We're bidding on a tender from a regional power utility. They want a caged inspection drone to fly inside boilers, cable tunnels and substations, so that nobody has to climb in. The framework is for 80 a year. The award goes to the cheapest bid that passes, and each point is checked on paper, so tell me plainly what you can't meet. I want parts and labour under $5,000 a drone and no more than $5,000 on tooling in total.

It has to pass through an 850 mm square access door. They ask for 2.9 kg ready to fly, 40 minutes in the air with nothing hung on it, and a 2 kg payload on M3 screws when they need one. The air can be 50 °C, and it gets hosed down, so IP55. Crews will fly it into walls, pipes and ceilings and land it hard: reckon on 3 m/s and a 20 g jolt. The camera must look straight up and straight down, with at least 5,000 lumens beside it. It also carries their standard mapping lidar: 265 g, 65 mm square, four M3 threads at 48 x 36 mm, 12 V and 6.5 W. Batteries are 21.6 V to suit their chargers, and get swapped by hand without tools.

We're a small workshop building machines in small batches. Two people do the assembly. We have no dust extraction for carbon fibre, so we can buy it cut to length but can't cut or drill it here.

---

**Room for blades inside an 850 mm door**

The door sets the cage, the cage sets the propellers, and the propellers set the flight time. I take a cage of 724 mm between opposite node centres, 732 mm over the nodes. That leaves 59 mm each side in the door.

Four rotors stand 287 mm apart with 267 mm three-blade propellers. They pass each other by 20 mm and the cage by about 14 mm. At 3.3 kg, which is where my mass list is heading, ideal hover power is 32.4^1.5 / √(2 × 1.2 × 0.223) = 252 W. At 60% overall efficiency that is 420 W, plus 27 W of electronics, so about 450 W. Eight-inch propellers would allow a smaller cage, but they need about 580 W and cut the flight to 27 minutes.

I considered a cage that turns freely on gimbal rings. Two rings of 14 mm tube, each about 2.2 m round, add some 240 g before bearings and take room from the blades. The cage is therefore fixed to the body.

**A cage from short rods**

The cage is a geodesic net of 122 solid carbon rods, 2.5 mm thick, in four lengths, joined by 48 nodes. The rods come cut to length, so we never saw carbon. They total 20.5 m and weigh 156 g.

A 20 g knock on the top node alone is 2.9 × 9.81 × 20 = 570 N. Its six rods fall 13°, so each takes 570 / (6 × sin 13°) = 420 N, and I expect them to buckle near 300 N. Rods of 3 mm would hold but add about 70 g. With the 2 kg payload on, though, each rod takes about 800 N, and 3 mm bears about 620. Mass is already short, yet the rods must go to 3.5 mm, which adds 150 g. They bear about 1,150 N if the nodes hold their ends stiffly, which a crush test must show. At the arm tips, though, rods that thick would run about 0.7 mm into the rubber buffers, so they wait for new tip nodes.

The nodes come in fourteen kinds. Even at $1,500 a mould that is $21,000, four times the tooling allowance, so they are printed in nylon powder (PA12). Each socket has a slot facing outward. A rod snaps in sideways, which lets the net close round the finished drone, and is bonded afterwards.

One node would stand right in front of the camera. I leave it out and edge the gap with a flat pentagonal frame. The bottom is a flat hexagonal frame that serves as the landing foot, with a 354 mm opening for the battery. Both frames are routed from 3 mm phenolic laminate, which we can cut.

**Getting a knock into the body**

Separate struts from body to cage would duplicate the arms. Instead each arm runs on past its motor to a cage node. In a flat landing each tip takes a quarter of 570 N, 142 N, at 292 mm from the root: 41 N m.

The arm's spigot is 23 x 18 mm with a 7 x 12 mm passage for the leads. Its section modulus is 1,130 mm³, so it sees 36 MPa at the hull's face and, by estimate, about 40 at the first pair of screw holes, against roughly 45 for PA12 in a short knock. It sits 18 mm deep in the hull under a roof mostly 7.2 mm thick, on four M3 screws in two rows. Arms and hull are printed too: they are hollow, handed, and needed 80 times a year.

Outside the motor, a milled and turned 6061 mount holds a 6061-T6 tube of 14 x 1.5 mm. At the mouth of the mount the landing bends it with 142 × 0.107 = 15 N m. On a phenolic tube with a 1 mm wall, which has 124 mm³, that would be about 120 MPa, around the strength of the laminate. With the payload on it is 270 × 0.107 = 29 N m. Aluminium with a 1 mm wall would see about 230 MPa, too close to the 240 at which 6061-T6 yields. The 1.5 mm wall has 167 mm³ and sees about 175 MPa. The tube is some 13 g heavier than the laminate one, and its bend test is first on the list.

**Drives**

A propeller asks 0.14 N m hovering, 0.22 with the payload and 0.40 at 11,000 rpm. The motors give 0.25 continuous and 0.45 peak. Full thrust is 23 N each, 92 N in all, against 54 N for the loaded drone.

The camera turns on two small ball bearings, driven by a geared servo inside its pod. Even with all its 25 g at the lens, 25 mm out, it needs 0.006 N m. The servo gives 0.05.

**Nose, tail and battery**

The camera sits above three lamps on a printed rack at the nose. The lidar stands at the tail on sheet aluminium legs and sets its weight against them. Each lamp has three strips of 670 lm on a finned sink, with a thermal switch that opens at 85 °C.

Six 3.6 V, 12 Ah pouch cells in series give 21.6 V and 259 Wh. The pack goes up through the base opening, hangs on its four lugs and slides 9 mm back into a floating plug, where a sprung tongue catches it. Screws would be lighter, but the crew has no tools.

**Twenty watts in a sealed box**

The hull is closed against the hose with 2 mm sponge gaskets squeezed to 1.4 mm. Some 17 W of its heat must leave through the lid. A plain lid has 0.020 m² of skin: 17 / (14 × 0.020) = 61 K in still air. Eleven fins, 84 mm long and 15 mm high, bring the free area to 0.047 m² and the rise to 26 K. Narrow gaps may cool less well than that, perhaps up to 48 K. The lid is therefore milled from 6061, with the computer pressed to its roof through a thermal pad.

**Leads and order of work**

Motor and supply leads run inside the arms. Each speed controller lies under a metal cover on the arm's root, in the rotor's intake. Lidar, camera and lamps plug into two sealed sockets in the lid.

The payload plates are bonded into the hull. The arms are finished on the bench and screwed into it. Then come battery holder, boards, lid, lidar, rack and propellers. The cage is built last, outward from the four arm tips. Changing an arm later means freeing the rods round its tip, because the spigot must draw out 18 mm and the cage is in the way. That is the price of a closed, bonded cage. We can't cut carbon, so the tip's nylon node must be cut away from the rods and renewed.

**What we can write in the tender**

- 850 mm door: met as drawn, 732 mm wide and 562 mm high. The bumpers it needs aren't in the model yet. Those on the tips stand on the diagonals, so they add no width as long as it goes through nose first. Those on the sides make it at least 707 + 2 × 36 = 779 mm, to be checked once drawn.
- 2.9 kg: missed. I estimate 3.35 kg as drawn and 3.5 kg with the thicker rods, before the other changes. That also raises the 570 N by about 21%, to 690 N, and takes the arm roots from about 40 to 48 MPa, more than the 45 they bear.
- 40 minutes: missed. At 3.5 kg hovering takes 420 × (3.5 / 3.3)^1.5 + 27 = 486 W, so 259 Wh last 32 minutes with the lamps off, and about 29 with their 44 W on. Mass and time have no cheap cure: would the utility accept both?
- 2 kg payload: lifting it is met, at 1.7 times the loaded weight. In a 20 g knock each of its four M3 screws sees 100 N. Round inserts I expect the nylon to yield locally sooner, and the payload could drop. So two aluminium plates inside the hull's flanks hold the screws, in blind threads 4 mm deep, and are bonded to the wall all round so that the hose stays out. Their bosses stand in the wall and press on it with 100 / (5.4 × 1.8) = 10 MPa. A flat 20 g landing with the payload on is missed: (172 + 98) × 0.292 = 79 N m on each arm root is 70 MPa. Where the motor mount's tenon ends, the nylon arm takes 270 × 0.198 = 53 N m on 980 mm³, about 55 MPa. The spigots must grow or become metal, and the arms and the hull's sockets thicken to match, sized for at least 5.5 kg and for nylon at 50 °C, which bears less than 45 MPa.
- 3 m/s and 20 g: missed as a whole. Stopping from 3 m/s at 20 g takes 23 mm, and an arm driven straight at a wall has only a 3 mm rubber buffer; the force could reach several kilonewtons. The top node falls short with 2.5 mm rods, as worked out above, and the tip nodes may yield below 570 N. The tips need stronger nodes, and outside them bumpers with an even force of 690 N, the bare drone's 20 g. To stop the loaded drone too, they must give by at least 5.5 × 3² / (2 × 690) = 0.036 m, or 36 mm. A flat wall, a ceiling or the ground meets the nodes between the tips, the top node or the foot first: these need bumpers too, and those that strike together may push with no more than 690 N in all. The flat landing is missed with the arm roots as drawn, at about 48 MPa. With stronger ones and a sprung foot it is to be tested, tubes first, then the arm roots.
- Cage gaps: a pipe stub thinner than about 120 mm can enter the largest triangles, and one of up to 270 mm the open front frame, straight at the camera. The base opening takes 350 mm from below. Removable cords must narrow both, clear of the middle of the picture in front and unhooked by hand below, where the battery passes. The frames have eyes for them, but only about 2 mm of laminate lies between eye and opening, and a hook through the base frame would stand below the foot: both have to be worked out. Nothing narrows the triangles yet, and the blades pass about 14 mm behind them: beside the rotors they need cords as well, unless the utility has no such stubs. Hands fit in too, so the flight controller starts the rotors only at the pilot's command by radio, never when the battery is plugged in or its key is pressed.
- IP55: missed as drawn, and to be tested once sealed. The motors are open and rely on varnished windings. The camera's pins enter its pod through holes 0.4 mm wider than they are, and the battery's plug has no gasket: both need seals.
- 50 °C: to be tested. By estimate the camera, and the cells under full payload, have no margin. Hot cells can burn, so the pack warns the pilot to land: a third contact in its plug takes the signal from the protection board to the flight controller, which passes it on by radio. Parked with the computer at full load, the lid could reach 50 + 48 = 98 °C, so the computer must throttle itself there, and the rise needs measuring. Under full payload the speed controllers' covers reach about 100 °C, and the nylon round them must be checked for that.
- 5,000 lm: 9 × 670 = 6,030 lm rated, but to be tested in 50 °C air. Each lamp takes 14.7 W, and its switch opens at 85 °C. All three lamps face forward, so little of their light reaches what the camera sees straight up or down. Does the utility want 5,000 lm there too?
- Camera straight up and down: it turns 90° each way. Up is partly met: a cage rod crosses the middle of the picture. Down is only partly met: the base frame's 13 mm front strut lies in the middle of the picture, and the middle lamp's face stands 6 mm behind the lens's axis and hides what lies more than about 7° to the rear. That lamp must move back, with a new frame and new ways for the outer lamps' leads, which run close behind it. Even then the rack's two cross beams show as bars behind the middle. Would the utility accept them, the strut and the rod above?
- Lidar: met, on its own four M3 threads at 48 x 36 mm and 12 V. With computer, camera and servo it takes 24 W of that supply's 36.
- 21.6 V: met, though their chargers need an adapter lead for our plug.
- Battery swap without tools: met, as long as the cords below come off by hand.
- No carbon cut here: met, as long as an arm change cuts the nylon node and not the rods.
- $5,000 a drone and the tooling limit: not costed. Printed parts without moulds, rods in four lengths and routed laminate serve them, but we need quotes before we bid. Whether two people can assemble 80 a year isn't shown either: a trial build must be timed.

The model that follows doesn't have the open changes yet. Rods, arms and their roots, tips, bumpers, cords, seals and middle lamp must be settled before we release it.

design.py (build123d, millimetres) builds the pieces and their assembly, and ends with product, the parts list, where each made piece names the folder of its shop programs. Its other words: bodies: what moves as one, the first standing still; joins: how the copies of a body hold; joints: a tree, each at 0 in the pose drawn; cables: drawn only; order: each copy with the way it comes from, and how far; show: about six seconds of the product at work; yearly: how many are made in a year; spec: the ratings, loads, sizes and flows of such a product; drives: what moves each axis; tools: tool points with their payload; balances: it walks, flies, swims or balances. Part 1 of 4:

FILE: design.py
"""Caged inspection drone: a lidar quadcopter fixed inside a geodesic rod cage. The nose is -y."""
import functools
import itertools
import math

from build123d import *


# ---------------------------------------------------------------- cage
EQUATOR_Z = 258
RINGS = {  # radius, height over the equator, azimuth of the first node, nodes
    "apex": (0, 300, 0, 1), "crown": (211, 251, 30, 6), "upper six": (304, 155, 0, 6), "upper five": (319, 130, 30, 6),
    "equator": (362, 0, 15, 12), "lower five": (319, -130, 0, 6), "lower six": (304, -155, 30, 6), "base": (211, -251, 0, 6)}
OPENING = [("crown", 270), ("upper six", 240), ("equator", 255), ("equator", 285), ("upper six", 300)]  # corners of the front frame
ROD_D, ROD_DENSITY = 2.5, 1.55  # solid pultruded carbon
ROD_LENGTHS = {"Short rod": 152, "Long rod": 176, "Crown rod": 200, "Apex rod": 206}
SOCKET_D, SOCKET_SLOT, ROD_END_PLAY = 2.8, 2.2, 0.1  # a rod snaps into its socket through a slot, which its epoxy then fills
HUB_R, FINGER_ROOT_D, FINGER_TIP_D = 3.9, 6.2, 4.8
WEB_T, WEB_REACH, WEB_FLANK = 2.4, 0.8, 1.9  # a web blends into its fingers at this share of their length, so far from their axes
FINGER_SIX, FINGER_FIVE, FINGER_SHORT = 19, 14, 16
FRAME_T, STRUT_W, FRAME_FILLET, FRAME_EYE_D = 3, 13, 4, 3
FRONT_FLAT, FRONT_CORNER, FRONT_SUNK = 148, 163, 2.5  # centre to strut and to cut corner; face behind the nodes
FRONT_NOTCH = (156, 9, 17)  # centre to its floor, half width at floor and mouth
FRONT_SCREW, FRONT_EYE = (155, 19), 152.5
BASE_FLAT, BASE_CORNER, BASE_SCREW, BASE_EYE = 190, 212, (207, 8), 202.3
TIP_PAD_D, TIP_PAD_FACE, TIP_PAD_BACK, TIP_SCREW_R, TIP_SCREW_ANGLE = 28, 4, 8.5, 10.5, 32

# ---------------------------------------------------------------- arms
MOTOR_XY, MOTOR_SEAT_Z, MOTOR_PCD = 143.5, 267, 19  # four M3 on a 19 mm circle
ARM_AZIMUTHS = (45, 135, 225, 315)
ARM_DROOP = 6.5
TUBE_D, TUBE_WALL, TUBE_LENGTH, TUBE_SEAT_D, CROSS_PIN_D = 14, 1.5, 124, 14.1, 2.5
TIP_FLANGE_T, TIP_CONE, TIP_COLLAR_D, TIP_LENGTH, TIP_DEPTH, TIP_BORE, TIP_PIN = 2.5, 2.5, 18, 19, 14, 11, 13
BUFFER_T, BUFFER_BORE, BUFFER_SQUEEZE = 3, 14, 0.3  # 40 Shore A: the squeeze puts 170 N on the two washers
TIP_SLEEVE = (2.6, 3.5, 7)  # bore, outside, length
MOUNT_HALF, MOUNT_W, MOUNT_H, MOUNT_CONE, MOUNT_LIP = 15, 23, 20, (12.5, 18), 14.3  # cone: radii of the turned shoulder
SLEEVE_D, SLEEVE_LENGTH, SLEEVE_PIN = 20, 38, 31
TENON_W, TENON_END, TENON_STEP, TENON_FILLET, TENON_SCREW, TENON_BORE, WIRE_BORE_DEPTH = 15, 39, 2.5, 3.4, 23, 8, 49
MOUNT_COUNTERBORE, MOUNT_RECESS = (6, 4), (5, 2)
LEAD_X, LEAD_SLOT, PHASE_D, PHASE_PITCH = -11.1, (6.2, 9.4), 2.4, 2.45  # the motor's three 16 AWG leads
LEAD_SEAL_SQUEEZE = 0.6  # the seal is so much larger than its slot, all round
ARM_ROOTS = {1: (38, 60), -1: (38, -68)}  # rear, front
ARM_TOP, ARM_EDGE, ARM_KNEE = 29, 3, 31
ARM_WALLS, ARM_FILLET = (3, 3.5, 4.5, 5, 5), 1.2  # from the root outward, the walls thicken as the arm narrows
HOUSING_TOP, HOUSING_ROWS = 29.6, [(0, 30, 0), (38, 27.5, 3.2), (54, 25.5, 6.2)]  # along, width, underside; the housing ends in a step
ARM_ROWS = [(54, 24, 7), (76, 21.5, 9)]
ARM_END = (21.5, 9)
SPIGOT, SPIGOT_Z, SOCKET_END_WALL, SOCKET_BEVEL = (18, 23, 18), 15.5, 1.8, (5, 8)  # the socket's bevels clear the power board
SPIGOT_SCREWS = [(x, s * 7.5) for x in (-6, -14) for s in (1, -1)]  # two rows hold the arm against knocks from below and above
SPIGOT_SINK, SPIGOT_RECESS = (3.4, 6.8), 0.5  # ISO 273 medium hole and countersink for ISO 10642 M3, sunk clear of the battery holder
ARM_PASSAGE, PASSAGE_CORNER, ROOT_WALL, DRAIN_D = (7, 12), 1.5, 6, 1.5  # the passage lets an XT30 plug through
ARM_SEAL, ARM_LEADS = (19, 16), [(1.8, 1, 2.4), (-1.8, 1, 2.4), (0, -3, 2.2)]  # leads: across, up, diameter
COVER, COVER_AT, COVER_SCREW, ESC_WINDOW = (47, 19, 1.21), 29, 20.5, (34, 14.5)
GASKET_T, GASKET_SEAT, COVER_PIP_D = 2, 1.4, 3.8  # the cover is screwed down onto two pips, which set its gasket's squeeze
ESC, PAD_T, BULLET, BULLET_PITCH = (30, 13.5, 5), 0.5, (4.2, 9), 4.5  # sockets for 3.5 mm bullet plugs
CAPACITOR, CAPACITOR_X = (10, 16.5), -7.8  # under each speed controller, at its supply pads
ESC_PADS = [(15.3, 2.4), (15.3, -2.4), (17.5, 5.4)]  # where the arm's three leads end: along, across
SEAL_T, SEAL_SEAT, SEAL_PLAY = 3, 2, 0.3  # seals and pads are of closed-cell EPDM sponge, squeezed by about a third
PRINT_PLAY, PITCH, TAP_RUN_OUT, SINK_D = 0.3, {2: 0.4, 2.5: 0.45, 3: 0.5, 4: 0.7}, 1, 5.7

# ---------------------------------------------------------------- motors and propellers
CAN_D, CAN_TOP, CAN_BOTTOM, PROP_SEAT, SHAFT_END = 36, 9, 25, 29, 45.5  # measured down from the motor's seat
MOTOR_BASE_D, STATOR_D, STATOR_SPAN, MOTOR_BEARING = 25, 31, (12, 22), (5, 11, 4)
COIL_SPAN, LEAD_NOTCH = (7.5, 23.5), (5, 8.4)  # the leads leave through a notch in the base
SLOTS, POLES = 12, 14
PROP_HUB, BLADES = (20, 9), 3
BLADE_ROWS = [(6, 12, 20, 5), (20, 12.5, 26, 3), (40, 17.5, 21, 2), (62, 18, 15, 1.7), (86, 16, 11, 1.4),
              (110, 11.5, 9, 1.1), (126, 6.5, 8, 0.9), (133.3, 2.6, 8, 0.7)]  # radius, chord, pitch angle, thickness

# ---------------------------------------------------------------- body
HULL_Z, HULL_H, HULL_HALF, HULL_WALL, HULL_FRONT, HULL_REAR, HULL_DECK = 258, 32, 36.5, 2, -71, 66, 4
TAIL_DECK, TAIL_CORNER = (24, 82), 15
HULL_NOSE = 15  # half width of the front wall between the arm sockets
LID_Z = HULL_Z + HULL_H
LID_HALF, LID_FRONT, LID_REAR, LID_H, LID_NOTCH, LID_CORNER = 34, -64, 59, 28, 7, 5
LID_WALL, LID_ROOF, LID_FLANGE, LID_FLANGE_T, LID_EAR_R, LID_POST_Z, LID_BLEND = 1.3, 2.6, 2.5, 2.5, 3, 13, 3.4
LID_SCREWS = [(s * x, y) for x, y in ((33.5, -64), (38.3, 14), (38.3, 52)) for s in (1, -1)]
LID_FINS, LID_FIN_PITCH, LID_FIN = 11, 6.5, (1.3, 84, 15)  # the roof is the computer's heat sink
LID_FIN_Y = -2  # the fins stop short of the roof's screw holes, to leave room for the drill's collet
FRONT_PORT_Z, REAR_PORT_Z, PORT_D, LID_THREAD = 16, 10, 9.1, 6.5
PANEL_THREAD, PANEL_FLANGE, PANEL_DEPTH = 9, (12, 1.5), 7  # M9 x 0.5 panel socket
ELBOW, ELBOW_NOSE, ELBOW_OUTLET, ELBOW_AT, ELBOW_KEY = (10, 13), (6.5, 3.5), (8, 9), 8.5, 2.4  # its plug: diameters and lengths
GASKET_W, GASKET_AT = 2, 0.2  # its middle, outside the lid's wall
RACK_SCREWS = [(s * 24.5, -59) for s in (1, -1)]
LEG_X, LEG_T, LEG_TAB_Y, LEG_FOOT_Y = 15, 4.76, 54.5, 75
COMPUTER, COMPUTER_Y, COMPUTER_HOLES, COMPUTER_MODULE, COMPUTER_THREAD = (62, 88, 1.6), -3, (57, 80), (45, 70, 11.2), 5.2
COMPUTER_PAD_T = 1.5  # squeezed to 1.2
COMPUTER_SCREWS = [(i * COMPUTER_HOLES[0] / 2, COMPUTER_Y + j * COMPUTER_HOLES[1] / 2) for i in (1, -1) for j in (1, -1)]
BOARD, BOARD_Y, BOARD_Z, BOARD_HOLES = (58, 80, 1.6), -3.5, 6, (50, 42)
STANDOFF_H, PLATE = 11, (57, 49, 1.5)
FC_PITCH, FC_HOLE_D, FC_T, FC_GROMMET_H, FC_SLEEVE = 30.5, 4, 1.6, 3.2, (2.2, 3, 7)  # flight controller: 30.5 mm square of grommet holes
BOARD_POSTS = [(i * BOARD_HOLES[0] / 2, BOARD_Y + j * BOARD_HOLES[1] / 2) for i in (1, -1) for j in (1, -1)]
SUPPLY_X, SUPPLY_D, SUPPLY_PORT_D, TERMINAL = 7, 4.2, 9, (10, 10, 6)  # 12 AWG leads on M4 terminals
RING_LUG, LUG_BARREL = (4.3, 8, 0.8), (5.6, 6, 14)  # bore, outside, thickness; diameter, from, to
SUPPLY_Z = BOARD_Z + BOARD[2] + TERMINAL[2] + LUG_BARREL[0] / 2
XT30, XT30_NOSE, XT30_FOOT, XT30_PITCH = (10.2, 5.2, 13), (9, 4, 6), 2, 5
TERMINAL_PITCH, PIN_HOLE_D, SOLDER_PIN = 4.43, 1.8, (1.1, 2.5)
SIDE_BOX, SIDE_BOX_Y, SIDE_BOX_SCREW, ANTENNA_AT = (16.5, 36, 17), -13, 14.4, (11, 11.5)
RADIO, RADIO_ROOM, RADIO_WINDOW, BOX_WALL = (13, 16, 9), (19, 10), (13, 6), 1.5
BOX_EDGE, BOX_FILLET, BOX_HOLE_D, BOX_COUNTERBORE_D, BOX_GRIP = 1.5, 1.7, 2.3, 4.3, 8  # outer edges, the room's corners, and the screws' holes
ANTENNA_HOLE, ANTENNA_WAY, ANTENNA_WAY_AT = (4, 5), (8, 5), (7.4, 2.9)  # a T-slot takes the antennas' leads from the room to their holes
PAYLOAD_Y, PAYLOAD_Z = 20, 10.5  # two M3 threads in each flank take a payload's brackets
PAYLOAD_PLATE, PAYLOAD_BOSS, PAYLOAD_THREAD = (52, 8.6, 4.7), (5.4, 1.8), 4  # the bosses end just inside the hull's outer face
VENT_Y = -24

# ---------------------------------------------------------------- lidar
LIDAR_AT, LIDAR_LEAN, LIDAR_HOLES = (0, 109, 297), 45, (48, 36)  # Mid-360 pattern: four M3 at 48 x 36
LIDAR_W, LIDAR_BODY_H, LIDAR_RING_D, LIDAR_RING_H, DOME_R, LIDAR_PLUG_Z = 65, 22, 54, 37, 21.5, 13
LIDAR_BOSS, LIDAR_CASE_SCREWS = (49, 49, 3.5), (52, 53)
TRAY, TRAY_SCREW_Y, TRAY_WINDOW, DAMPER_T = (70, 70, 3.04), (-27, 5), (17, 50), 1
DAMPER_HOLE_D, SPACER = 6.5, (3.2, 4.5, 5)  # spacer: bore, outside, length

# ---------------------------------------------------------------- rack, lamps and camera
TILT = Vector(0, -181, 407)
EYE_X, EYE_T, EYE_D, EYE_BORE, EYE_INSERT_Z = 25.5, 5, 11, 4.1, 5.3
BRACE_FOOT, BRACE_FOOT_W, BRACE_TOP, BRACE_TOP_W, BRACE_T = (133, -148, 289), 28, (29, -179, 405), 14, 3
RAIL_FOOT, RAIL, RUNG_AT, RUNG, RUNG_WINDOW = (32.5, -64, 313), (4, 7), 0.39, (15, 4), (19, 7)
BEAM_YS, BEAM_TOP, BEAM_T, BEAM_H, BEAM_END_H, BEAM_MARK_X = (-137, -160.5), 292, 3, 12, 17, 72
RUNG_MIDDLE, TRUNK = 6, 5  # half width of the rung's middle; size of the bundle of leads under it
CAP_HALF, CAP_ROOM, RACK_SPACER = 13, 1, (3.2, 4.5, 9)  # each foot floats on two dampers like the lidar's, which take up the print's error
LAMP_Y, LAMP_Z, SIDE_LAMP, SIDE_LAMP_ANGLE = -170.5, 346.5, (50, 352.5), 48
LAMP, LAMP_HOLES, LAMP_POCKET, BEZEL_T, LAMP_FRAME_T = (44, 33, 3.5), (39.4, 26), (35, 30, 1.8), 0.76, 4.5
FIN_XS, FIN, LAMP_LEAD, LAMP_LEAD_PITCH = (4.5, 10, 15.5), (1.3, 26, 16), (0, 5.1), 2.4
CUT_OUT, CUT_OUT_Y, GUSSET_T = (7, 15, 3.5), -5.5, 2  # a thermal switch lies between the middle fins
LAMP_BOARD, STRIP, STRIP_PITCH = (34.6, 29.6, 1), (33, 8, 1.6), 10.2
RING, RING_CORNER, RING_WALL = (49, 45, 8), 8, 2
POD, POD_BACK, POD_SPLIT, POD_WALL, POD_SCREWS = (30, 28), 8, 4.5, 1.4, [(10.6, 9.6), (-10.6, -9.6)]
POD_COUNTERBORE, POD_POST, POD_BOSS = (4.2, 3.2), 2.3, 3.2  # post and boss: from the screw's axis to their inner faces
NOSE_BAND, NOSE_TAPER, NOSE_TIP, BARREL_D, NOSE_LENGTH, LENS_D = 2, 11.5, 16.5, 15, 21.5, 11
SERVO, SERVO_AT, SERVO_HUB, SERVO_WALL = (17, 8, 16), (0.5, 0, -4), (4.4, 4), 1.2
PIN_D, PIN_HEAD, PIN_JOURNAL, PIN_SHANK, PIN_TIP = 3, (6, 1), (4, 6.3), 17.3, (2, 3.5)  # the journal's shoulder meets the inner ring only
PIN_FLAT, PIN_HEAD_FLAT = 0.6, 2.4  # from the axis; the head's flat shows how the tip's lies
PIN_PLAY, PIN_SEAT = 0.02, (1.6, 3.4)  # the set screw's flat: from the axis, length
TILT_BEARING, BEARING_SEAT_D = (3, 7, 3), 7.1  # 683, bonded

# ---------------------------------------------------------------- battery
BATTERY_Z, CASE, CASE_WALL, CASE_CORNER, BATTERY_LID_H, GRIP_GROOVE_Z = 182, (70, 116, 59), 1.7, 7, 9.5, 53
CASE_ROOM, ROOM_CORNER = (66.6, 111.6), 4
CELL, CELLS, CELL_Y = (65, 103, 9), 6, -3.3  # pouch cells, bonded into a stack
TAB, TAB_X, TAB_SLOT, TAB_PLATE, TAB_PLATE_GAP = (16, 4.5, 0.2), 14, 2.5, (62, 53, 1.6), 1.4
BALANCE_PITCH, BALANCE_Z = 1.2, 48.5  # pads of the balance leads, over the case's floor
LINK_T, LINK_W, LINK_TOP, END_RISER, PLUS_RISER = 1.52, 6.5, 64, (24, 30.5), (16.5, 22)  # copper bars; top: over the case's floor
CELL_PAD, PROTECTION, PROTECTION_Y = (56, 64, 8), (56, 64, 5.3), -16  # the pad also takes the cells' swelling
KEY, KEY_AT, KEY_TAIL_X = (12, 12, 0.8), (22, 46), -24.5  # key and vent on the rear wall: from the middle, height
LUG_X, LUG_Y, LUG_L, LUG_LEAD_IN, RAIL_LEAD_IN = 27, 32, 8.5, 1.2, 1.6
LUG_STEM, LUG_FOOT = 6, (22, 3.2)  # a ramped foot spreads a lug's pull along the lid's roof: length, height
BATTERY_SLIDE, SLIDE_STOP, OVERTRAVEL = 9, 10.5, 0.5  # at the front stop the case stays clear of the blades
HOLDER, HOLDER_H, HOLDER_GRIP = (68, 116, 2), 7.1, 4
HOLDER_HOLE_D = 3.1  # ISO 273 coarse for M2.5
HOLDER_SCREWS = [(i * x, y) for i in (1, -1) for x, y in ((5.5, -26.5), (30.3, -20), (30.3, 10), (16.5, 50))]  # latch, rails, plug
TONGUE_W, TONGUE_YS, TONGUE_ZS, TONGUE_ROOT_T = 20, (-68, -31), (-5.8, -4), 2.4
TOOTH_W, TOOTH_Y, TOOTH_L, TOOTH_H, LATCH_PLAY = 10, -54, 9, 3.2, 0.5  # the tongue catches 1.5 of the tooth
BATTERY_PAD, BATTERY_PAD_X = (10, 7.5), 20  # two pads keep the tooth pressed against the latch
PLUG, PLUG_Y, PLUG_Z, PLUG_NOSE, PLUG_BODY, PLUG_EARS = (22, 21, 10.5), 47, 248.75, (19, 7, 8), 10, (28, 3)
SIGNAL_PIN_D, SIGNAL_D, SIGNAL_Z, SIGNAL_PORT_D = 1.5, 1.2, 24, 4  # third contact, its lead, and the lead's port in the hull
CONTACT_X, CONTACT_D, PLUG_GAP, PLUG_FLOAT = 5.5, 6, 0.8, 0.5  # the holder's plug floats, so lugs and rails take the knocks

# ---------------------------------------------------------------- fasteners
# Screws are of blackened stainless steel, and all that run in metal threads get thread locker.
SCREWS = {
    "Frame screw": ("ISO7380", 2.5, 8), "Base screw": ("ISO10642", 2.5, 8), "Arm screw": ("ISO10642", 3, 14), "Cover screw": ("TAPPING", 2.2, 6.5),
    "Tenon screw": ("ISO7380", 2.5, 6), "Tip screw": ("ISO4762", 2.5, 12), "Motor screw": ("ISO4762", 3, 20), "Long motor screw": ("ISO7380", 3, 30),
    "Lid screw": ("ISO4762", 2, 6), "Computer screw": ("ISO7380", 2.5, 6), "Plate screw": ("ISO7380", 2.5, 6), "Controller screw": ("ISO4762", 2, 12),
    "Box screw": ("ISO4762", 2, 12), "Leg screw": ("ISO7380", 2.5, 8), "Foot screw": ("ISO7380", 2.5, 8), "Tray screw": ("ISO10642", 2.5, 8),
    "Lidar screw": ("ISO7380", 3, 10), "Rack screw": ("ISO7380", 2.5, 8), "Lamp screw": ("ISO4762", 2, 8), "Nose screw": ("ISO4762", 2, 12),
    "Set screw": ("ISO4026", 2, 4), "Holder screw": ("ISO7380", 2.5, 8), "Terminal screw": ("ISO7380", 4, 6)}
INSERTS = {"Frame insert": (2.5, 4), "Base insert": (2.5, 4), "Arm insert": (3, 8), "Board insert": (2.5, 4), "Holder insert": (2.5, 4),
           "Lid insert": (2, 4), "Box insert": (2, 3), "Lamp insert": (2, 3), "Nose insert": (2, 3), "Eye insert": (2, 3)}
WASHERS = {2: (2.2, 5, 0.3), 2.5: (2.7, 6, 0.5), 3: (3.2, 7, 0.5)}  # ISO 7089

BOTTOM = (Align.CENTER, Align.CENTER, Align.MIN)
TOP = (Align.CENTER, Align.CENTER, Align.MAX)
CUT = Mode.SUBTRACT
UP, DOWN = (0, 0, 1), (0, 0, -1)
FLIP = Rot(180, 0, 0)


def aim(at, way):
    """A place whose z axis points along way."""
    return Location(Plane(Vector(at), z_dir=Vector(way)))


def peg(at, way, d, length, mode=Mode.ADD):
    with Locations(aim(at, way)):
        Cylinder(d / 2, length, align=BOTTOM, mode=mode)


def bore(at, way, d, depth):
    peg(at, way, d, depth, CUT)


def block(xs, ys, zs, mode=Mode.ADD):
    with Locations((sum(xs) / 2, sum(ys) / 2, sum(zs) / 2)):
        Box(abs(xs[1] - xs[0]), abs(ys[1] - ys[0]), abs(zs[1] - zs[0]), mode=mode)


def tapped(at, way, d, depth):
    """A blind thread, with the tap drill's hole running on below it."""
    bore(at, way, d, depth)
    bore(at, way, d - PITCH[d], depth + TAP_RUN_OUT)


def countersunk(at, way, depth, hole_d=2.7, sink_d=SINK_D):
    """Hole for an ISO 10642 screw, M2.5 unless sizes are given, whose head lies flush at the point."""
    bore(at, way, hole_d, depth)
    with Locations(aim(at, way)):
        Cone(sink_d / 2, hole_d / 2, sink_d / 2 - hole_d / 2, align=BOTTOM, mode=CUT)


def grid(size):
    return [(i * size[0] / 2, j * size[1] / 2) for i in (1, -1) for j in (1, -1)]


def polar(r, angle, z=0):
    return Vector(r * math.cos(math.radians(angle)), r * math.sin(math.radians(angle)), z)


def rounded(size, radius, plane=Plane.XY):
    with BuildSketch(plane) as sketch:
        RectangleRounded(size[0], size[1], radius)
    return sketch.sketch


def outline(points, plane=Plane.XY, radius=0):
    with BuildSketch(plane) as sketch:
        Polygon(*points, align=None)
        if radius:
            fillet(sketch.vertices(), radius)
    return sketch.sketch


def slab(sketch, z0, z1, mode=Mode.ADD):
    """Extrudes a sketch of the XY plane between two heights."""
    extrude(Pos(0, 0, z0) * sketch, z1 - z0, dir=UP, mode=mode)


def make_flat(outer, windows, z0, z1):
    """A blank of one thickness."""
    with BuildPart() as part:
        slab(outer, z0, z1)
        for window in windows:
            slab(window, z0, z1, CUT)
    return part.part


def turned(profile):
    """Revolves (radius, z) points about z."""
    revolve(outline(profile, Plane.XZ), Axis.Z)


# ================================================================ cage
NODES = {(ring, first + k * 360 // count): polar(r, first + k * 360 // count, EQUATOR_Z + z)
         for ring, (r, z, first, count) in RINGS.items() for k in range(count)}
del NODES["upper five", 270]  # the front opening
CAGE_CENTRE = Vector(0, 0, EQUATOR_Z)
RODS = [(a, b) for a, b in itertools.combinations(NODES, 2) if (NODES[a] - NODES[b]).length < 220
        and not (a in OPENING and b in OPENING) and not a[0] == b[0] == "base"]
FRONT_CENTRE = sum((NODES[n] for n in OPENING), Vector()) / len(OPENING)
FRONT_UP = (NODES[OPENING[0]] - FRONT_CENTRE).normalized()
FRONT = Location(Plane(FRONT_CENTRE, x_dir=FRONT_UP, z_dir=Vector(1, 0, 0).cross(FRONT_UP))) * Pos(0, 0, -FRONT_SUNK - FRAME_T)
FRONT_CORNERS = [FRONT * Rot(0, 0, 72 * k) for k in range(5)]
BASE_CORNERS = [Rot(0, 0, 60 * k) for k in range(6)]


def tip_axis(azimuth):
    """At the cage node that an arm ends in, z pointing inward along the arm's tube."""
    return Pos(NODES["equator", azimuth]) * Rot(0, 0, azimuth) * Rot(0, ARM_DROOP - 90, 0)


def tip_screws(azimuth):
    """The two widest gaps between the fingers lie on a slant that changes from arm to arm."""
    slant = TIP_SCREW_ANGLE if azimuth % 60 == 45 else -TIP_SCREW_ANGLE
    return [tip_axis(azimuth) * Rot(0, 0, 90 - slant + turn) * Pos(TIP_SCREW_R, 0, 0) for turn in (0, 180)]


def rod_length(a, b):
    return max(length for length in ROD_LENGTHS.values() if length < (NODES[a] - NODES[b]).length - 2 * HUB_R)


def rod_plane(a, b):
    """z runs along the rod from node a to node b, x points out of the cage."""
    way, out = (NODES[b] - NODES[a]).normalized(), NODES[a] - CAGE_CENTRE
    return Plane((0, 0, 0), x_dir=out - way * out.dot(way), z_dir=way)


def neighbours(node):
    """The nodes that its rods lead to, in turn round the node."""
    face = Plane(NODES[node], z_dir=NODES[node] - CAGE_CENTRE)
    turn = lambda other: math.atan2(face.to_local_coords(NODES[other]).Y, face.to_local_coords(NODES[other]).X)
    return sorted((b if a == node else a for a, b in RODS if node in (a, b)), key=turn)


def web_outline(a, b, reach):
    angle = a.get_angle(b)
    half = math.radians(angle / 2)
    centre = polar(reach / math.cos(half), angle / 2)
    with BuildSketch(Plane((0, 0, 0), x_dir=a, z_dir=a.cross(b))) as web:
        Polygon((0, 0), (reach, 0), centre, polar(reach, angle), align=None)
        with Locations(centre):
            Circle(reach * math.tan(half) - WEB_FLANK, mode=CUT)
    return web.sketch


def star(node, finger):
    """Hub, one finger a rod, and webs between neighbouring fingers."""
    ways = [rod_plane(node, other).z_dir for other in neighbours(node)]
    Sphere(HUB_R, rotation=(17, 23, 0))
    for way in ways:
        with Locations(aim(way * 2, way)):
            Cone(FINGER_ROOT_D / 2, FINGER_TIP_D / 2, finger - 2, align=BOTTOM)
    for a, b in zip(ways, ways[1:] + ways[:1]):
        if a.get_angle(b) < 80:
            extrude(web_outline(a, b, finger * WEB_REACH), WEB_T / 2, both=True)


def socket_section(plane):
    """A bore with two lips, and a lead-in beyond them."""
    lip, r = SOCKET_SLOT / 2, SOCKET_D / 2
    half = [(0, lip), (r + 0.2, lip), (r + 1.2, r), (TIP_PAD_D / 2, r)]
    with BuildSketch(plane) as section:
        Circle(r)
        Polygon(*half, *[(x, -y) for x, y in reversed(half)], align=None)
    return section.sketch


def sockets(node, finger):
    """Each socket's floor is a stop for its rod's end."""
    for other in neighbours(node):
        plane = rod_plane(node, other)
        floor = ((NODES[other] - NODES[node]).length - rod_length(node, other)) / 2 - ROD_END_PLAY
        extrude(socket_section(plane.offset(floor)), finger, dir=plane.z_dir, mode=CUT)


def plain_node(node, finger):
    with BuildPart() as part:
        star(node, finger)
        sockets(node, finger)
    return part.part


def make_apex_node():
    return plain_node(("apex", 0), FINGER_SHORT)


def make_crown_node():
    return plain_node(("crown", 30), FINGER_SIX)


def make_six_way_node():
    return plain_node(("upper six", 0), FINGER_SIX)


def make_five_way_node():
    return plain_node(("upper five", 30), FINGER_FIVE)


def make_equator_node_left():
    return plain_node(("equator", 15), FINGER_SIX)


def make_equator_node_right():
    return plain_node(("equator", 45), FINGER_SIX)


def tip_node(azimuth):
    node = ("equator", azimuth)
    home = Pos(-NODES[node])
    with BuildPart() as part:
        star(node, FINGER_SIX)
        with Locations(home * tip_axis(azimuth) * Pos(0, 0, TIP_PAD_FACE)):
            Cylinder(TIP_PAD_D / 2, TIP_PAD_BACK - TIP_PAD_FACE, align=BOTTOM)
            Cylinder(7.5, 2.3, align=TOP)  # carries the hub's push straight into the pad
        with Locations(home * tip_axis(azimuth) * Pos(0, 0, TIP_PAD_BACK)):
            Cylinder(TIP_PAD_D / 2 + 0.3, 5, align=BOTTOM, mode=CUT)
        with Locations(*[home * p * Pos(0, 0, TIP_SCREW_SEAT) for p in tip_screws(azimuth)]):  # the node slides on its screws' sleeves
            Cylinder((TIP_SLEEVE[1] + PRINT_PLAY) / 2, 8, align=BOTTOM, mode=CUT)
            Cylinder((WASHERS[2.5][1] + PRINT_PLAY) / 2, 8, align=TOP, mode=CUT)
        sockets(node, FINGER_SIX)
    return part.part


def make_tip_node_left():
    return tip_node(135)


def make_tip_node_right():
    return tip_node(45)


def cut_corner(flat, corner, sides):
    """Half the length of a regular frame's cut corner."""
    half = math.pi / sides
    return (flat - corner * math.cos(half)) / math.sin(half)


def frame_outline(flat, corner, sides, notch=None):
    half = cut_corner(flat, corner, sides)
    dip = [(corner, -notch[2]), (notch[0], -notch[1]), (notch[0], notch[1]), (corner, notch[2])] if notch else []
    points = [Vector(p).rotate(Axis.Z, 360 * k / sides) for k in range(sides) for p in [(corner, -half), *dip, (corner, half)]]
    return outline(points, radius=FRAME_FILLET)


def front_frame_outlines():
    return frame_outline(FRONT_FLAT, FRONT_CORNER, 5, FRONT_NOTCH), frame_outline(FRONT_FLAT - STRUT_W, FRONT_CORNER - STRUT_W - 1, 5)


def base_frame_outlines():
    return frame_outline(BASE_FLAT, BASE_CORNER, 6), frame_outline(BASE_FLAT - STRUT_W, BASE_CORNER - STRUT_W, 6)


def make_front_frame():
    outer, inner = front_frame_outlines()
    with BuildPart() as part:
        slab(outer, 0, FRAME_T)
        slab(inner, 0, FRAME_T, CUT)
        with PolarLocations(0, 5):
            with Locations((FRONT_SCREW[0], FRONT_SCREW[1]), (FRONT_SCREW[0], -FRONT_SCREW[1])):
                Hole(1.4)
            with Locations((FRONT_EYE, 0)):
                Hole(FRAME_EYE_D / 2)
    return part.part


def make_base_frame():
    outer, inner = base_frame_outlines()
    with BuildPart() as part:
        slab(outer, 0, FRAME_T)
        slab(inner, 0, FRAME_T, CUT)
        for corner in BASE_CORNERS:
            for side in (1, -1):
                countersunk((corner * Pos(BASE_SCREW[0], side * BASE_SCREW[1])).position, UP, FRAME_T)
            bore((corner * Pos(BASE_EYE, 0)).position, UP, FRAME_EYE_D, FRAME_T)
    return part.part


def frame_node(k):
    """Corner k of the front opening: a keel in the frame's notch, and two ears behind the frame."""
    node = OPENING[k]
    seat = Plane(Pos(-NODES[node]) * FRONT_CORNERS[k])
    r, ear = FRONT_SCREW
    floor, foot, mouth = FRONT_NOTCH
    keel = [(floor + 0.4, -foot), (FRONT_CORNER - 0.5, -mouth + 1.5), (FRONT_CORNER + 1, -foot), (FRONT_CORNER + 1, foot),
            (FRONT_CORNER - 0.5, mouth - 1.5), (floor + 0.4, foot)]
    saddle = [(r - 3.5, -ear - 3.5), (r + 6, -ear - 3.5), (r + 9, -foot), (r + 9, foot), (r + 6, ear + 3.5), (r - 3.5, ear + 3.5),
              (r - 3.5, ear - 5), (floor, foot - 2), (floor, 2 - foot), (r - 3.5, 5 - ear)]
    with BuildPart() as part:
        star(node, FINGER_SIX)
        extrude(outline(keel, seat), FRAME_T + 2, dir=seat.z_dir)
        extrude(outline(saddle, seat, 1.5), 5, dir=-seat.z_dir)
        extrude(seat * offset(front_frame_outlines()[0], PRINT_PLAY, mode=Mode.PRIVATE), 12, dir=seat.z_dir, mode=CUT)
        for side in (1, -1):
            bore(seat.from_local_coords((r, side * ear, 0)), -seat.z_dir, 3.5, 8)
        sockets(node, FINGER_SIX)
    return part.part


def make_frame_node_top():
    return frame_node(0)


def make_frame_node_upper_right():
    return frame_node(1)


def make_frame_node_lower_right():
    return frame_node(2)


def make_frame_node_lower_left():
    return frame_node(3)


def make_frame_node_upper_left():
    return frame_node(4)


def make_base_node():
    node = ("base", 0)
    x, z = BASE_SCREW[0] - NODES[node].X, FRAME_T - NODES[node].Z
    foot = [(x - 3.4, -11.5), (x + 5, -11.5), (x + 7.5, -4), (x + 7.5, 4), (x + 5, 11.5), (x - 3.4, 11.5), (x - 3.4, 5), (x - 2, 2), (x - 2, -2), (x - 3.4, -5)]
    with BuildPart() as part:
        star(node, FINGER_SHORT)
        slab(outline(foot, radius=1.5), z, z + 6.5)
        for side in (1, -1):
            bore((x, side * BASE_SCREW[1], z), UP, 3.5, 5.5)
        sockets(node, FINGER_SHORT)
    return part.part


def make_rod(length):
    with BuildPart() as part:
        Cylinder(ROD_D / 2, length)
    return part.part


# ================================================================ arms
MOTOR_R = MOTOR_XY * math.sqrt(2)
DROOP = math.radians(ARM_DROOP)
SHOULDER_Z = EQUATOR_Z + (RINGS["equator"][0] - MOTOR_R - MOUNT_HALF) * math.tan(DROOP) - MOTOR_SEAT_Z
MOUNT_SEAT = Rot(0, -ARM_DROOP, 0) * Pos(-MOUNT_HALF, 0, -SHOULDER_Z)  # the motor's seat in the mount, whose x is the tube's axis
TIP_FACE = TIP_PAD_BACK + BUFFER_T - BUFFER_SQUEEZE
TIP_SCREW_SEAT = TIP_FACE - TIP_SLEEVE[2]
TUBE_START = TIP_FACE + TIP_LENGTH - TIP_DEPTH
SHOULDER = (RINGS["equator"][0] - MOTOR_R - MOUNT_HALF) / math.cos(DROOP)  # from the tip node, along the tube
SLEEVE_DEPTH = round(TUBE_START + TUBE_LENGTH - SHOULDER + SLEEVE_LENGTH + 0.3, 1)
TUBE_PINS = (TIP_FACE + TIP_PIN - TUBE_START, SHOULDER - SLEEVE_PIN - TUBE_START)
COVER_Z = HOUSING_TOP + GASKET_SEAT
MOTOR_SCREWS = [polar(MOTOR_PCD / 2, a).to_tuple()[:2] for a in ARM_AZIMUTHS]


def motor_seat(azimuth):
    return Rot(0, 0, azimuth) * Pos(MOTOR_R, 0, MOTOR_SEAT_Z)


def arm_layout(azimuth):
    """The place of the arm's root, its length to the knee, and the angle by which it turns there."""
    x, y = ARM_ROOTS[1 if azimuth < 180 else -1]
    root = Vector(math.copysign(x, polar(1, azimuth).X), y, HULL_Z)
    run = polar(MOTOR_R - ARM_KNEE, azimuth, HULL_Z) - root
    heading = math.degrees(math.atan2(run.Y, run.X)) % 360
    return Pos(root) * Rot(0, 0, heading), run.length, azimuth - heading


def mount_outline(play=0):
    """Block and tenon in plan, about the motor's axis."""
    w, t = MOUNT_W / 2, TENON_W / 2
    half = [(MOUNT_HALF + 2, w), (-MOUNT_HALF, w), (-MOUNT_HALF, t), (-TENON_END, t)]
    with BuildSketch() as plan:
        Polygon(*half, *[(x, -y) for x, y in reversed(half)], align=None)
        fillet([v for v in plan.vertices() if abs(v.X + MOUNT_HALF) < 0.01 and abs(abs(v.Y) - t) < 0.01], TENON_FILLET)
        fillet([v for v in plan.vertices() if abs(v.X + TENON_END) < 0.01], 1.5)
        if play:
            offset(amount=play)
    return plan.sketch


def lead_slot(grow=0):
    return rounded([v + 2 * grow for v in LEAD_SLOT], 2.1 + grow)


def make_lead_seal():
    """Stops the mount's lead slot round the phase wires; it is slit with a knife at one end"""
    with BuildPart() as part:
        slab(lead_slot(LEAD_SEAL_SQUEEZE), 0, SEAL_T)
        with BuildSketch():
            SlotCenterToCenter(2 * PHASE_PITCH, PHASE_D, rotation=90)
        extrude(amount=SEAL_T, mode=CUT)
    return part.part


def make_motor_mount():
    seat = Plane(MOUNT_SEAT)
    at = seat.from_local_coords
    with BuildPart() as part:
        extrude(seat * mount_outline(), MOUNT_H, dir=seat.z_dir)
        small, large = MOUNT_CONE
        revolve(outline([(0, 0), (0, small), (small - large, large), (-60, large), (-60, 0)]), Axis.X, mode=Mode.INTERSECT)
        peg((0, 0, 0), (1, 0, 0), SLEEVE_D, SLEEVE_LENGTH)
        bore((SLEEVE_LENGTH, 0, 0), (-1, 0, 0), TUBE_SEAT_D, SLEEVE_DEPTH)
        chamfer(part.faces().sort_by(Axis.X)[-1].edges(), 0.5)
        with Locations(MOUNT_SEAT):
            block((-TENON_END, MOUNT_LIP), (-MOUNT_W, MOUNT_W), (-10, 0), CUT)
            for zs in ((0, TENON_STEP), (MOUNT_H - TENON_STEP, MOUNT_H)):
                block((-TENON_END - 1, -MOUNT_HALF), (-MOUNT_W, MOUNT_W), zs, CUT)
        for x, y in MOTOR_SCREWS:
            bore(at((x, y, 0)), seat.z_dir, 3.4, MOUNT_H)
            bore(at((x, y, MOUNT_H)), -seat.z_dir, *MOUNT_COUNTERBORE)
        bore(at((0, 0, MOUNT_H)), -seat.z_dir, *MOUNT_RECESS)
        extrude(seat * Pos(LEAD_X, 0) * lead_slot(), MOUNT_H / 2, dir=seat.z_dir, mode=CUT)
        bore(at((-TENON_END, 0, MOUNT_H / 2)), seat.x_dir, TENON_BORE, WIRE_BORE_DEPTH)  # way of the phase wires
        bore(at((-TENON_SCREW, -TENON_W, MOUNT_H / 2)), seat.y_dir, 2.5, 2 * TENON_W)
        bore((SLEEVE_PIN, -SLEEVE_D, 0), (0, 1, 0), CROSS_PIN_D, 2 * SLEEVE_D)
    return part.part


def make_arm_tube():
    with BuildPart() as part:
        Cylinder(TUBE_D / 2, TUBE_LENGTH, align=BOTTOM)
        Hole(TUBE_D / 2 - TUBE_WALL)
        for z in TUBE_PINS:
            bore((0, -TUBE_D, z), (0, 1, 0), CROSS_PIN_D + 0.1, 2 * TUBE_D)
    return part.part


TIP_HOLES = [polar(TIP_SCREW_R, 90 + s * TIP_SCREW_ANGLE + turn).to_tuple()[:2] for s in (1, -1) for turn in (0, 180)]  # a pair for each slant


def make_tip_fitting():
    floor, r = TIP_LENGTH - TIP_DEPTH, TIP_COLLAR_D / 2
    with BuildPart() as part:
        turned([(TIP_BORE / 2, 0), (TIP_PAD_D / 2, 0), (TIP_PAD_D / 2, TIP_FLANGE_T), (r, TIP_FLANGE_T + TIP_CONE), (r, TIP_LENGTH - 0.5),
                (r - 0.5, TIP_LENGTH), (TUBE_SEAT_D / 2 + 0.5, TIP_LENGTH), (TUBE_SEAT_D / 2, TIP_LENGTH - 0.5), (TUBE_SEAT_D / 2, floor), (TIP_BORE / 2, floor)])
        for x, y in TIP_HOLES:
            bore((x, y, 0), UP, 2.5, TIP_FLANGE_T + TIP_CONE)
        bore((0, -TIP_COLLAR_D, TIP_PIN), (0, 1, 0), CROSS_PIN_D, 2 * TIP_COLLAR_D)
    return part.part


def make_buffer():
    with BuildPart() as part:
        Cylinder(TIP_PAD_D / 2, BUFFER_T, align=BOTTOM)
        Hole(BUFFER_BORE / 2)
        with Locations((TIP_SCREW_R, 0), (-TIP_SCREW_R, 0)):
            Hole(TIP_SLEEVE[1] / 2 + 0.1)
    return part.part


def arm_sections(rows, top, walls=None):
    """The outside, or with walls the hollow."""
    return [rounded((w - 2 * wall, top - z - 2 * wall), ARM_FILLET if wall else ARM_EDGE, Plane(p * Pos(0, 0, (top + z) / 2) * Location(Plane.YZ)))
            for (p, w, z), wall in zip(rows, walls or [0] * len(rows))]


def arm_passage(plane):
    return rounded(ARM_PASSAGE, PASSAGE_CORNER, plane)


def arm(azimuth):
    root, length, turn = arm_layout(azimuth)
    seat, knee = Plane(root.inverse() * motor_seat(azimuth)), Pos(length, 0) * Rot(0, 0, turn)
    housing, beam = ([(Pos(s, 0), w, z) for s, w, z in rows] for rows in (HOUSING_ROWS, ARM_ROWS))
    hollow = [(Pos(ROOT_WALL, 0), HOUSING_ROWS[0][1] - 0.5, 0.6), housing[1], *beam, (Pos(length + ARM_KNEE - TENON_END - 6, 0), *ARM_END)]
    with BuildPart() as part:
        loft(arm_sections(housing, HOUSING_TOP), ruled=True)
        loft(arm_sections([*beam, (knee, *ARM_END), (knee * Pos(ARM_KNEE - MOUNT_HALF, 0), *ARM_END)], ARM_TOP), ruled=True)
        loft(arm_sections(hollow, ARM_TOP, ARM_WALLS), ruled=True, mode=CUT)
        extrude(rounded(SPIGOT[1:], 1.5, Plane((0, 0, SPIGOT_Z), x_dir=(0, 1, 0), z_dir=(1, 0, 0))), SPIGOT[0], dir=(-1, 0, 0))
        chamfer(part.faces().sort_by(Axis.X)[0].edges(), 0.6)
        extrude(arm_passage(Plane.YZ.offset(-SPIGOT[0]).shift_origin((-SPIGOT[0], 0, SPIGOT_Z))), SPIGOT[0] + ROOT_WALL + 1, dir=(1, 0, 0), mode=CUT)
        bore((ROOT_WALL + DRAIN_D, 0, 0), UP, DRAIN_D, 2 * ARM_WALLS[0])  # a drain at the floor's lowest place
        for x, y in SPIGOT_SCREWS:
            bore((x, y, SPIGOT_Z - SPIGOT[2] / 2), UP, *[size + 1 for size in INSERTS["Arm insert"]])
        for side in (1, -1):
            screw = COVER_AT + side * COVER_SCREW
            peg((screw, 0, HOUSING_TOP), DOWN, 5.6, 6.5)
            peg((screw, 0, HOUSING_TOP), UP, COVER_PIP_D, GASKET_SEAT)
            bore((screw, 0, COVER_Z), DOWN, 1.7, 6.5)
        slab(Pos(COVER_AT, 0) * rounded(ESC_WINDOW, 1), ARM_TOP - max(ARM_WALLS), HOUSING_TOP, CUT)
        socket = mount_outline(play=PRINT_PLAY / 2)
        extrude(seat.offset(TENON_STEP - PRINT_PLAY / 2) * socket, MOUNT_H - 2 * TENON_STEP + PRINT_PLAY, dir=UP, mode=CUT)
        bore(seat.from_local_coords((-TENON_END + 1, 0, MOUNT_H / 2)), -seat.x_dir, TENON_BORE + 3, 10)
        bore(seat.from_local_coords((-TENON_SCREW, -MOUNT_W, MOUNT_H / 2)), seat.y_dir, 2.8, 2 * MOUNT_W)
    return part.part


def make_rear_left_arm():
    return arm(45)


def make_rear_right_arm():
    return arm(135)


def make_front_right_arm():
    return arm(225)


def make_front_left_arm():
    return arm(315)


def make_arm_cover():
    with BuildPart() as part:
        slab(rounded(COVER, 1.5), 0, COVER[2])
        with Locations((COVER_SCREW, 0), (-COVER_SCREW, 0)):
            Hole(1.2)
    return part.part


def make_cover_gasket():
    with BuildPart() as part:
        slab(rounded(COVER, 1.5), 0, GASKET_T)
        slab(rounded(ESC_WINDOW, 1), 0, GASKET_T, CUT)
        with Locations((COVER_SCREW, 0), (-COVER_SCREW, 0)):
            Hole(COVER_PIP_D / 2)
    return part.part


def make_arm_grommet():
    """Seals between the spigot's end and the hull; it is slit with a knife to take the leads"""
    with BuildPart() as part:
        slab(rounded(ARM_SEAL, 1.5), 0, SEAL_T)
        for x, y, d in ARM_LEADS:
            bore((x, y, 0), UP, d, SEAL_T)
    return part.part


# ================================================================ body
def lid_outline(grow=0):
    """The lid's walls in plan, grown outward."""
    half = [(LID_HALF - LID_NOTCH, LID_FRONT), (LID_HALF, LID_FRONT + LID_NOTCH), (LID_HALF, LID_REAR)]
    with BuildSketch() as plan:
        Polygon(*half, *[(-x, y) for x, y in reversed(half)], align=None)
        fillet(plan.vertices(), LID_CORNER)
        if grow:
            offset(amount=grow)
    return plan.sketch


def lid_flange_outline():
    with BuildSketch() as plan:
        add(lid_outline(LID_FLANGE))
        with Locations(*LID_SCREWS):
            Circle(LID_EAR_R)
        offset(amount=LID_BLEND)
        offset(amount=-LID_BLEND)
    return plan.sketch


def lid_room_outline():
    """The lid's room above the computer's board, between the screw posts that stand on its walls."""
    with BuildSketch() as plan:
        add(lid_outline(-LID_WALL))
        for x, y in COMPUTER_SCREWS:
            with Locations((x + math.copysign(3, x), y)):
                SlotOverall(11.6, 5.6, mode=CUT)
        for x, y in RACK_SCREWS + [(s * LEG_X, LEG_TAB_Y) for s in (1, -1)]:
            with Locations((x, y + math.copysign(3, y))):
                SlotOverall(11.6, 5.6, rotation=90, mode=CUT)
        offset(amount=-LID_BLEND)
        offset(amount=LID_BLEND)
    return plan.sketch


def make_lid():
    with BuildPart() as part:
        slab(lid_outline(), 0, LID_H)
        chamfer(part.faces().sort_by(Axis.Z)[-1].edges(), 0.4)
        slab(lid_flange_outline(), 0, LID_FLANGE_T)
        slab(lid_outline(-LID_WALL), 0, LID_POST_Z, CUT)
        slab(lid_room_outline(), LID_POST_Z, LID_H - LID_ROOF, CUT)
        with Locations((0, LID_FIN_Y, LID_H)), GridLocations(LID_FIN_PITCH, 0, LID_FINS, 1):
            Box(*LID_FIN, align=BOTTOM)
        for x, y in LID_SCREWS:
            bore((x, y, 0), UP, 2.2, LID_FLANGE_T)
        for x, y in COMPUTER_SCREWS:
            tapped((x, y, LID_POST_Z), UP, 2.5, COMPUTER_THREAD)
        for x, y in RACK_SCREWS + [(s * LEG_X, LEG_TAB_Y) for s in (1, -1)]:
            tapped((x, y, LID_H), DOWN, 2.5, LID_THREAD)
        bore((0, LID_FRONT, FRONT_PORT_Z), (0, 1, 0), PORT_D, 3)
        bore((0, LID_REAR, REAR_PORT_Z), (0, -1, 0), PORT_D, 3)
    return part.part


def gasket_outline(play=0):
    with BuildSketch() as plan:
        add(lid_outline(GASKET_AT + GASKET_W / 2 + play))
        add(lid_outline(GASKET_AT - GASKET_W / 2 - play), mode=CUT)
    return plan.sketch


def make_lid_gasket():
    with BuildPart() as part:
        slab(gasket_outline(), 0, GASKET_T)
    return part.part


ARM_SOCKET_END = SPIGOT[0] + SEAL_SEAT + SOCKET_END_WALL
RADIO_Z = -SIDE_BOX[2] / 2  # the side box's room, gasket and screws share this centre line

PAYLOAD_HOLES = [aim((i * HULL_HALF, j * PAYLOAD_Y, PAYLOAD_Z), (i, 0, 0)) for i in (1, -1) for j in (1, -1)]


def make_payload_plate():
    """Lies inside the hull's flank, its bosses in the wall. Origin: on the wall's inner face, z outward."""
    with BuildPart() as part:
        slab(rounded(PAYLOAD_PLATE[:2], 2), -PAYLOAD_PLATE[2], 0)
        for side in (1, -1):
            peg((side * PAYLOAD_Y, 0, 0), UP, *PAYLOAD_BOSS)
            tapped((side * PAYLOAD_Y, 0, PAYLOAD_BOSS[1]), DOWN, 3, PAYLOAD_THREAD)
    return part.part


def make_hull():
    roots = [Pos(0, 0, -HULL_Z) * arm_layout(a)[0] for a in ARM_AZIMUTHS]
    edge = lambda root, s, t: (root * Pos(s, t)).position.to_tuple()[:2]
    rear, front, w = roots[0], roots[3], HOUSING_ROWS[0][1] / 2
    half = [(HULL_NOSE, HULL_FRONT), edge(front, -3, -w), edge(front, 0, -w), edge(front, 0, w), edge(front, -9, w), (HULL_HALF, -39),
            (HULL_HALF, 32), edge(rear, -9, -w), edge(rear, 0, -w), edge(rear, 0, w), edge(rear, -8, w), (20, HULL_REAR)]
    deck = [(-TAIL_DECK[0], HULL_REAR - 2), (TAIL_DECK[0], HULL_REAR - 2), edge(rear, -0.5, w), TAIL_DECK,
            (-TAIL_DECK[0], TAIL_DECK[1]), edge(roots[1], -0.5, -w)]
    inside = HULL_HALF - HULL_WALL
    flank = [(ARM_SOCKET_END, w + 5), (SOCKET_BEVEL[0] - ARM_SOCKET_END, w + 5), (-ARM_SOCKET_END, w + 5 - SOCKET_BEVEL[1])]
    socket_block = outline(flank + [(x, -y) for x, y in reversed(flank)])
    with BuildPart() as part:
        slab(outline(half + [(-x, y) for x, y in reversed(half)]), 0, HULL_H)
        with BuildSketch(Plane.XY.offset(HULL_H - HULL_DECK)) as tail:
            Polygon(*deck, align=None)
            fillet(tail.vertices().group_by(Axis.Y)[-1], TAIL_CORNER)
        extrude(amount=HULL_DECK)
        with BuildSketch(Plane.XY.offset(HULL_WALL)):
            with Locations((0, (HULL_FRONT + HULL_REAR) / 2)):
                Rectangle(2 * inside, HULL_REAR - HULL_FRONT - 2 * HULL_WALL)
            with Locations(*roots):
                add(socket_block, mode=CUT)
        extrude(amount=HULL_H - HULL_DECK - HULL_WALL, mode=CUT)
        with BuildSketch(Plane.XY.offset(HULL_H - HULL_DECK)):  # the opening leaves the sockets their roofs
            add(lid_outline(-3))
            with Locations(*roots):
                add(socket_block, mode=CUT)
        extrude(amount=HULL_DECK, mode=CUT)
        for x, y in LID_SCREWS[2:4]:
            peg((x, y, HULL_H), DOWN, 2 * LID_EAR_R, 7)
        for x, y in LID_SCREWS:
            bore((x, y, HULL_H), DOWN, *[size + 1 for size in INSERTS["Lid insert"]])
        slab(gasket_outline(SEAL_PLAY), HULL_H - GASKET_SEAT, HULL_H, CUT)
        for root in roots:  # arm sockets: the screws draw the spigot onto the floor
            face = Plane(root * Pos(0, 0, SPIGOT_Z) * Location(Plane.YZ))
            extrude(Pos(0, 0, PRINT_PLAY / 2) * rounded([v + PRINT_PLAY for v in SPIGOT[1:]], 1.5, face), SPIGOT[0] + SEAL_SEAT, dir=-face.z_dir, mode=CUT)
            extrude(arm_passage(face), ARM_SOCKET_END + 1, dir=-face.z_dir, mode=CUT)
            for x, y in SPIGOT_SCREWS:
                bore((root * Pos(x, y)).position, UP, SPIGOT_SINK[1], SPIGOT_RECESS)
                countersunk((root * Pos(x, y, SPIGOT_RECESS)).position, UP, SPIGOT_Z, *SPIGOT_SINK)
        for x, y in BOARD_POSTS:
            peg((x, y, 1), UP, 7, BOARD_Z - 1)
            bore((x, y, BOARD_Z), DOWN, 3.5, 4.8)
        for x, y in HOLDER_SCREWS:
            peg((x, y, 1), UP, 7, 4.8)
            bore((x, y, 0), UP, 3.5, 4.8)
        with Locations(*PAYLOAD_HOLES):
            Cylinder((PAYLOAD_BOSS[0] + PRINT_PLAY) / 2, HULL_WALL, align=TOP, mode=CUT)
        block((1 - PLUG[0] / 2, PLUG[0] / 2 - 1), (CASE[1] / 2, HULL_REAR), (PLUG_Z + PLUG[2] / 2 + PLUG_FLOAT - HULL_Z, 1))  # shuts the holder's plug in
        for side in (1, -1):
            bore((side * SUPPLY_X, HULL_REAR, SUPPLY_Z), (0, -1, 0), SUPPLY_PORT_D, HULL_WALL)
            bore((side * LEG_X, LEG_FOOT_Y, HULL_H), DOWN, 2.8, HULL_DECK)
            spot = (-HULL_HALF, SIDE_BOX_Y + side * SIDE_BOX_SCREW, HULL_H + RADIO_Z)
            peg(spot, (1, 0, 0), 6, 5.5)
            bore(spot, (1, 0, 0), 3, 4.5)
        extrude(rounded(RADIO_WINDOW, 1.5, Plane((-HULL_HALF, SIDE_BOX_Y, HULL_H + RADIO_Z), x_dir=(0, 1, 0), z_dir=(1, 0, 0))), HULL_WALL, mode=CUT)
        bore((HULL_HALF, VENT_Y, HULL_H - 9), (-1, 0, 0), 4, HULL_WALL)
        bore((0, HULL_REAR, SIGNAL_Z), (0, -1, 0), SIGNAL_PORT_D, HULL_WALL)
    return part.part


BOX_HOLES = [(s * SIDE_BOX_SCREW, 0) for s in (1, -1)]
ANTENNA_HOLES = [(s * ANTENNA_AT[1], SIDE_BOX[2] / 2, ANTENNA_AT[0]) for s in (1, -1)]


def box_outlines():
    """The box, its room and its gasket's seat."""
    with BuildSketch() as plan:
        Rectangle(*SIDE_BOX[1:])
    return plan.sketch, rounded(RADIO_ROOM, BOX_FILLET), rounded([v + 2 * (GASKET_W + SEAL_PLAY) for v in RADIO_ROOM], 2.8)


def make_side_box():
    """The radio's housing and heat sink. Origin: the middle of its face on the hull's flank, z outward."""
    depth, (outer, room, seat) = SIDE_BOX[0], box_outlines()
    with BuildPart() as part:
        slab(outer, 0, depth)
        fillet(part.edges().filter_by(Axis.Y).group_by(Axis.Z)[-1], BOX_EDGE)
        slab(room, 0, depth - BOX_WALL, CUT)
        slab(seat, 0, GASKET_SEAT, CUT)
        with BuildSketch(Plane.XY.offset(ANTENNA_AT[0])), Locations((0, ANTENNA_WAY_AT[1])):
            SlotCenterToCenter(2 * ANTENNA_WAY_AT[0], ANTENNA_WAY[0])
        extrude(amount=ANTENNA_WAY[1] / 2, both=True, mode=CUT)
        for x, y in BOX_HOLES:
            bore((x, y, 0), UP, BOX_HOLE_D, depth)
            bore((x, y, BOX_GRIP), UP, BOX_COUNTERBORE_D, depth)
        for place in ANTENNA_HOLES:
            bore(place, (0, -1, 0), *ANTENNA_HOLE)
            with Locations(aim(place, (0, -1, 0)) * Pos(0, 0, ANTENNA_HOLE[1])):  # the drill's point
                Cone(ANTENNA_HOLE[0] / 2, 0, 0.3 * ANTENNA_HOLE[0], align=BOTTOM, mode=CUT)
    return part.part


def make_box_gasket():
    with BuildPart() as part:
        slab(rounded([v + 2 * GASKET_W for v in RADIO_ROOM], 2.5), 0, GASKET_T)
        slab(rounded(RADIO_ROOM, 0.5), 0, GASKET_T, CUT)
    return part.part


def plate_windows():
    return [rounded((20, 20), 3), *[Pos(s * 22.5, 0) * rounded((6, 26), 2.5) for s in (1, -1)]]


def make_chassis_plate():
    with BuildPart() as part:
        slab(rounded(PLATE, 3.5), 0, PLATE[2])
        for window in plate_windows():
            slab(window, 0, PLATE[2], CUT)
        with GridLocations(*BOARD_HOLES, 2, 2):
            Hole(1.35)
        with GridLocations(FC_PITCH, FC_PITCH, 2, 2):
            Hole(1.1)
    return part.part


SUPPLY_PADS = [(s * SUPPLY_X, 32) for s in (1, -1)]  # plus, minus, on the power board
ESC_SOCKETS = [(math.copysign(20, polar(1, a).X), math.copysign(32, polar(1, a).Y)) for a in ARM_AZIMUTHS]  # XT30, plus toward +x
LAMP_SOCKET, PH_PITCH, PH_H = (0, -36), 2, 6  # JST PH, 2 A
COMPUTER_SOCKET, XH_PITCH, XH_H = (22.3, 0), 2.5, 7  # JST XH, 3 A
FLIGHT_SOCKET, GH_H = (-22.8, 0), 4.2  # JST GH, 1 A


def make_power_board():
    with BuildPart() as part:
        slab(rounded(BOARD, 3), 0, BOARD[2])
        with GridLocations(*BOARD_HOLES, 2, 2):
            Hole(1.35)
        with Locations(*SUPPLY_PADS), GridLocations(TERMINAL_PITCH, TERMINAL_PITCH, 3, 3):
            Hole(PIN_HOLE_D / 2)
        with Locations(*ESC_SOCKETS), GridLocations(XT30_PITCH, 0, 2, 1):
            Hole(PIN_HOLE_D / 2)
    return part.part


# ================================================================ lidar
LIDAR = Pos(LIDAR_AT) * Rot(-LIDAR_LEAN, 0, 0)
TRAY_TOP = LIDAR * Pos(0, 0, -DAMPER_T)
TRAY_SCREWS = [(s * LEG_X, y) for s in (1, -1) for y in TRAY_SCREW_Y]
LEG_HOME = Vector(0, LID_REAR, LID_Z)
LEG = Location(Plane(LEG_HOME, x_dir=(0, 1, 0), z_dir=(1, 0, 0)))


def leg_point(y, below=0):
    """A point of the leg's sloping edge, which carries the tray."""
    return (LEG.inverse() * LIDAR * Pos(0, y, -TRAY[2] - DAMPER_T - below)).position.to_tuple()[:2]
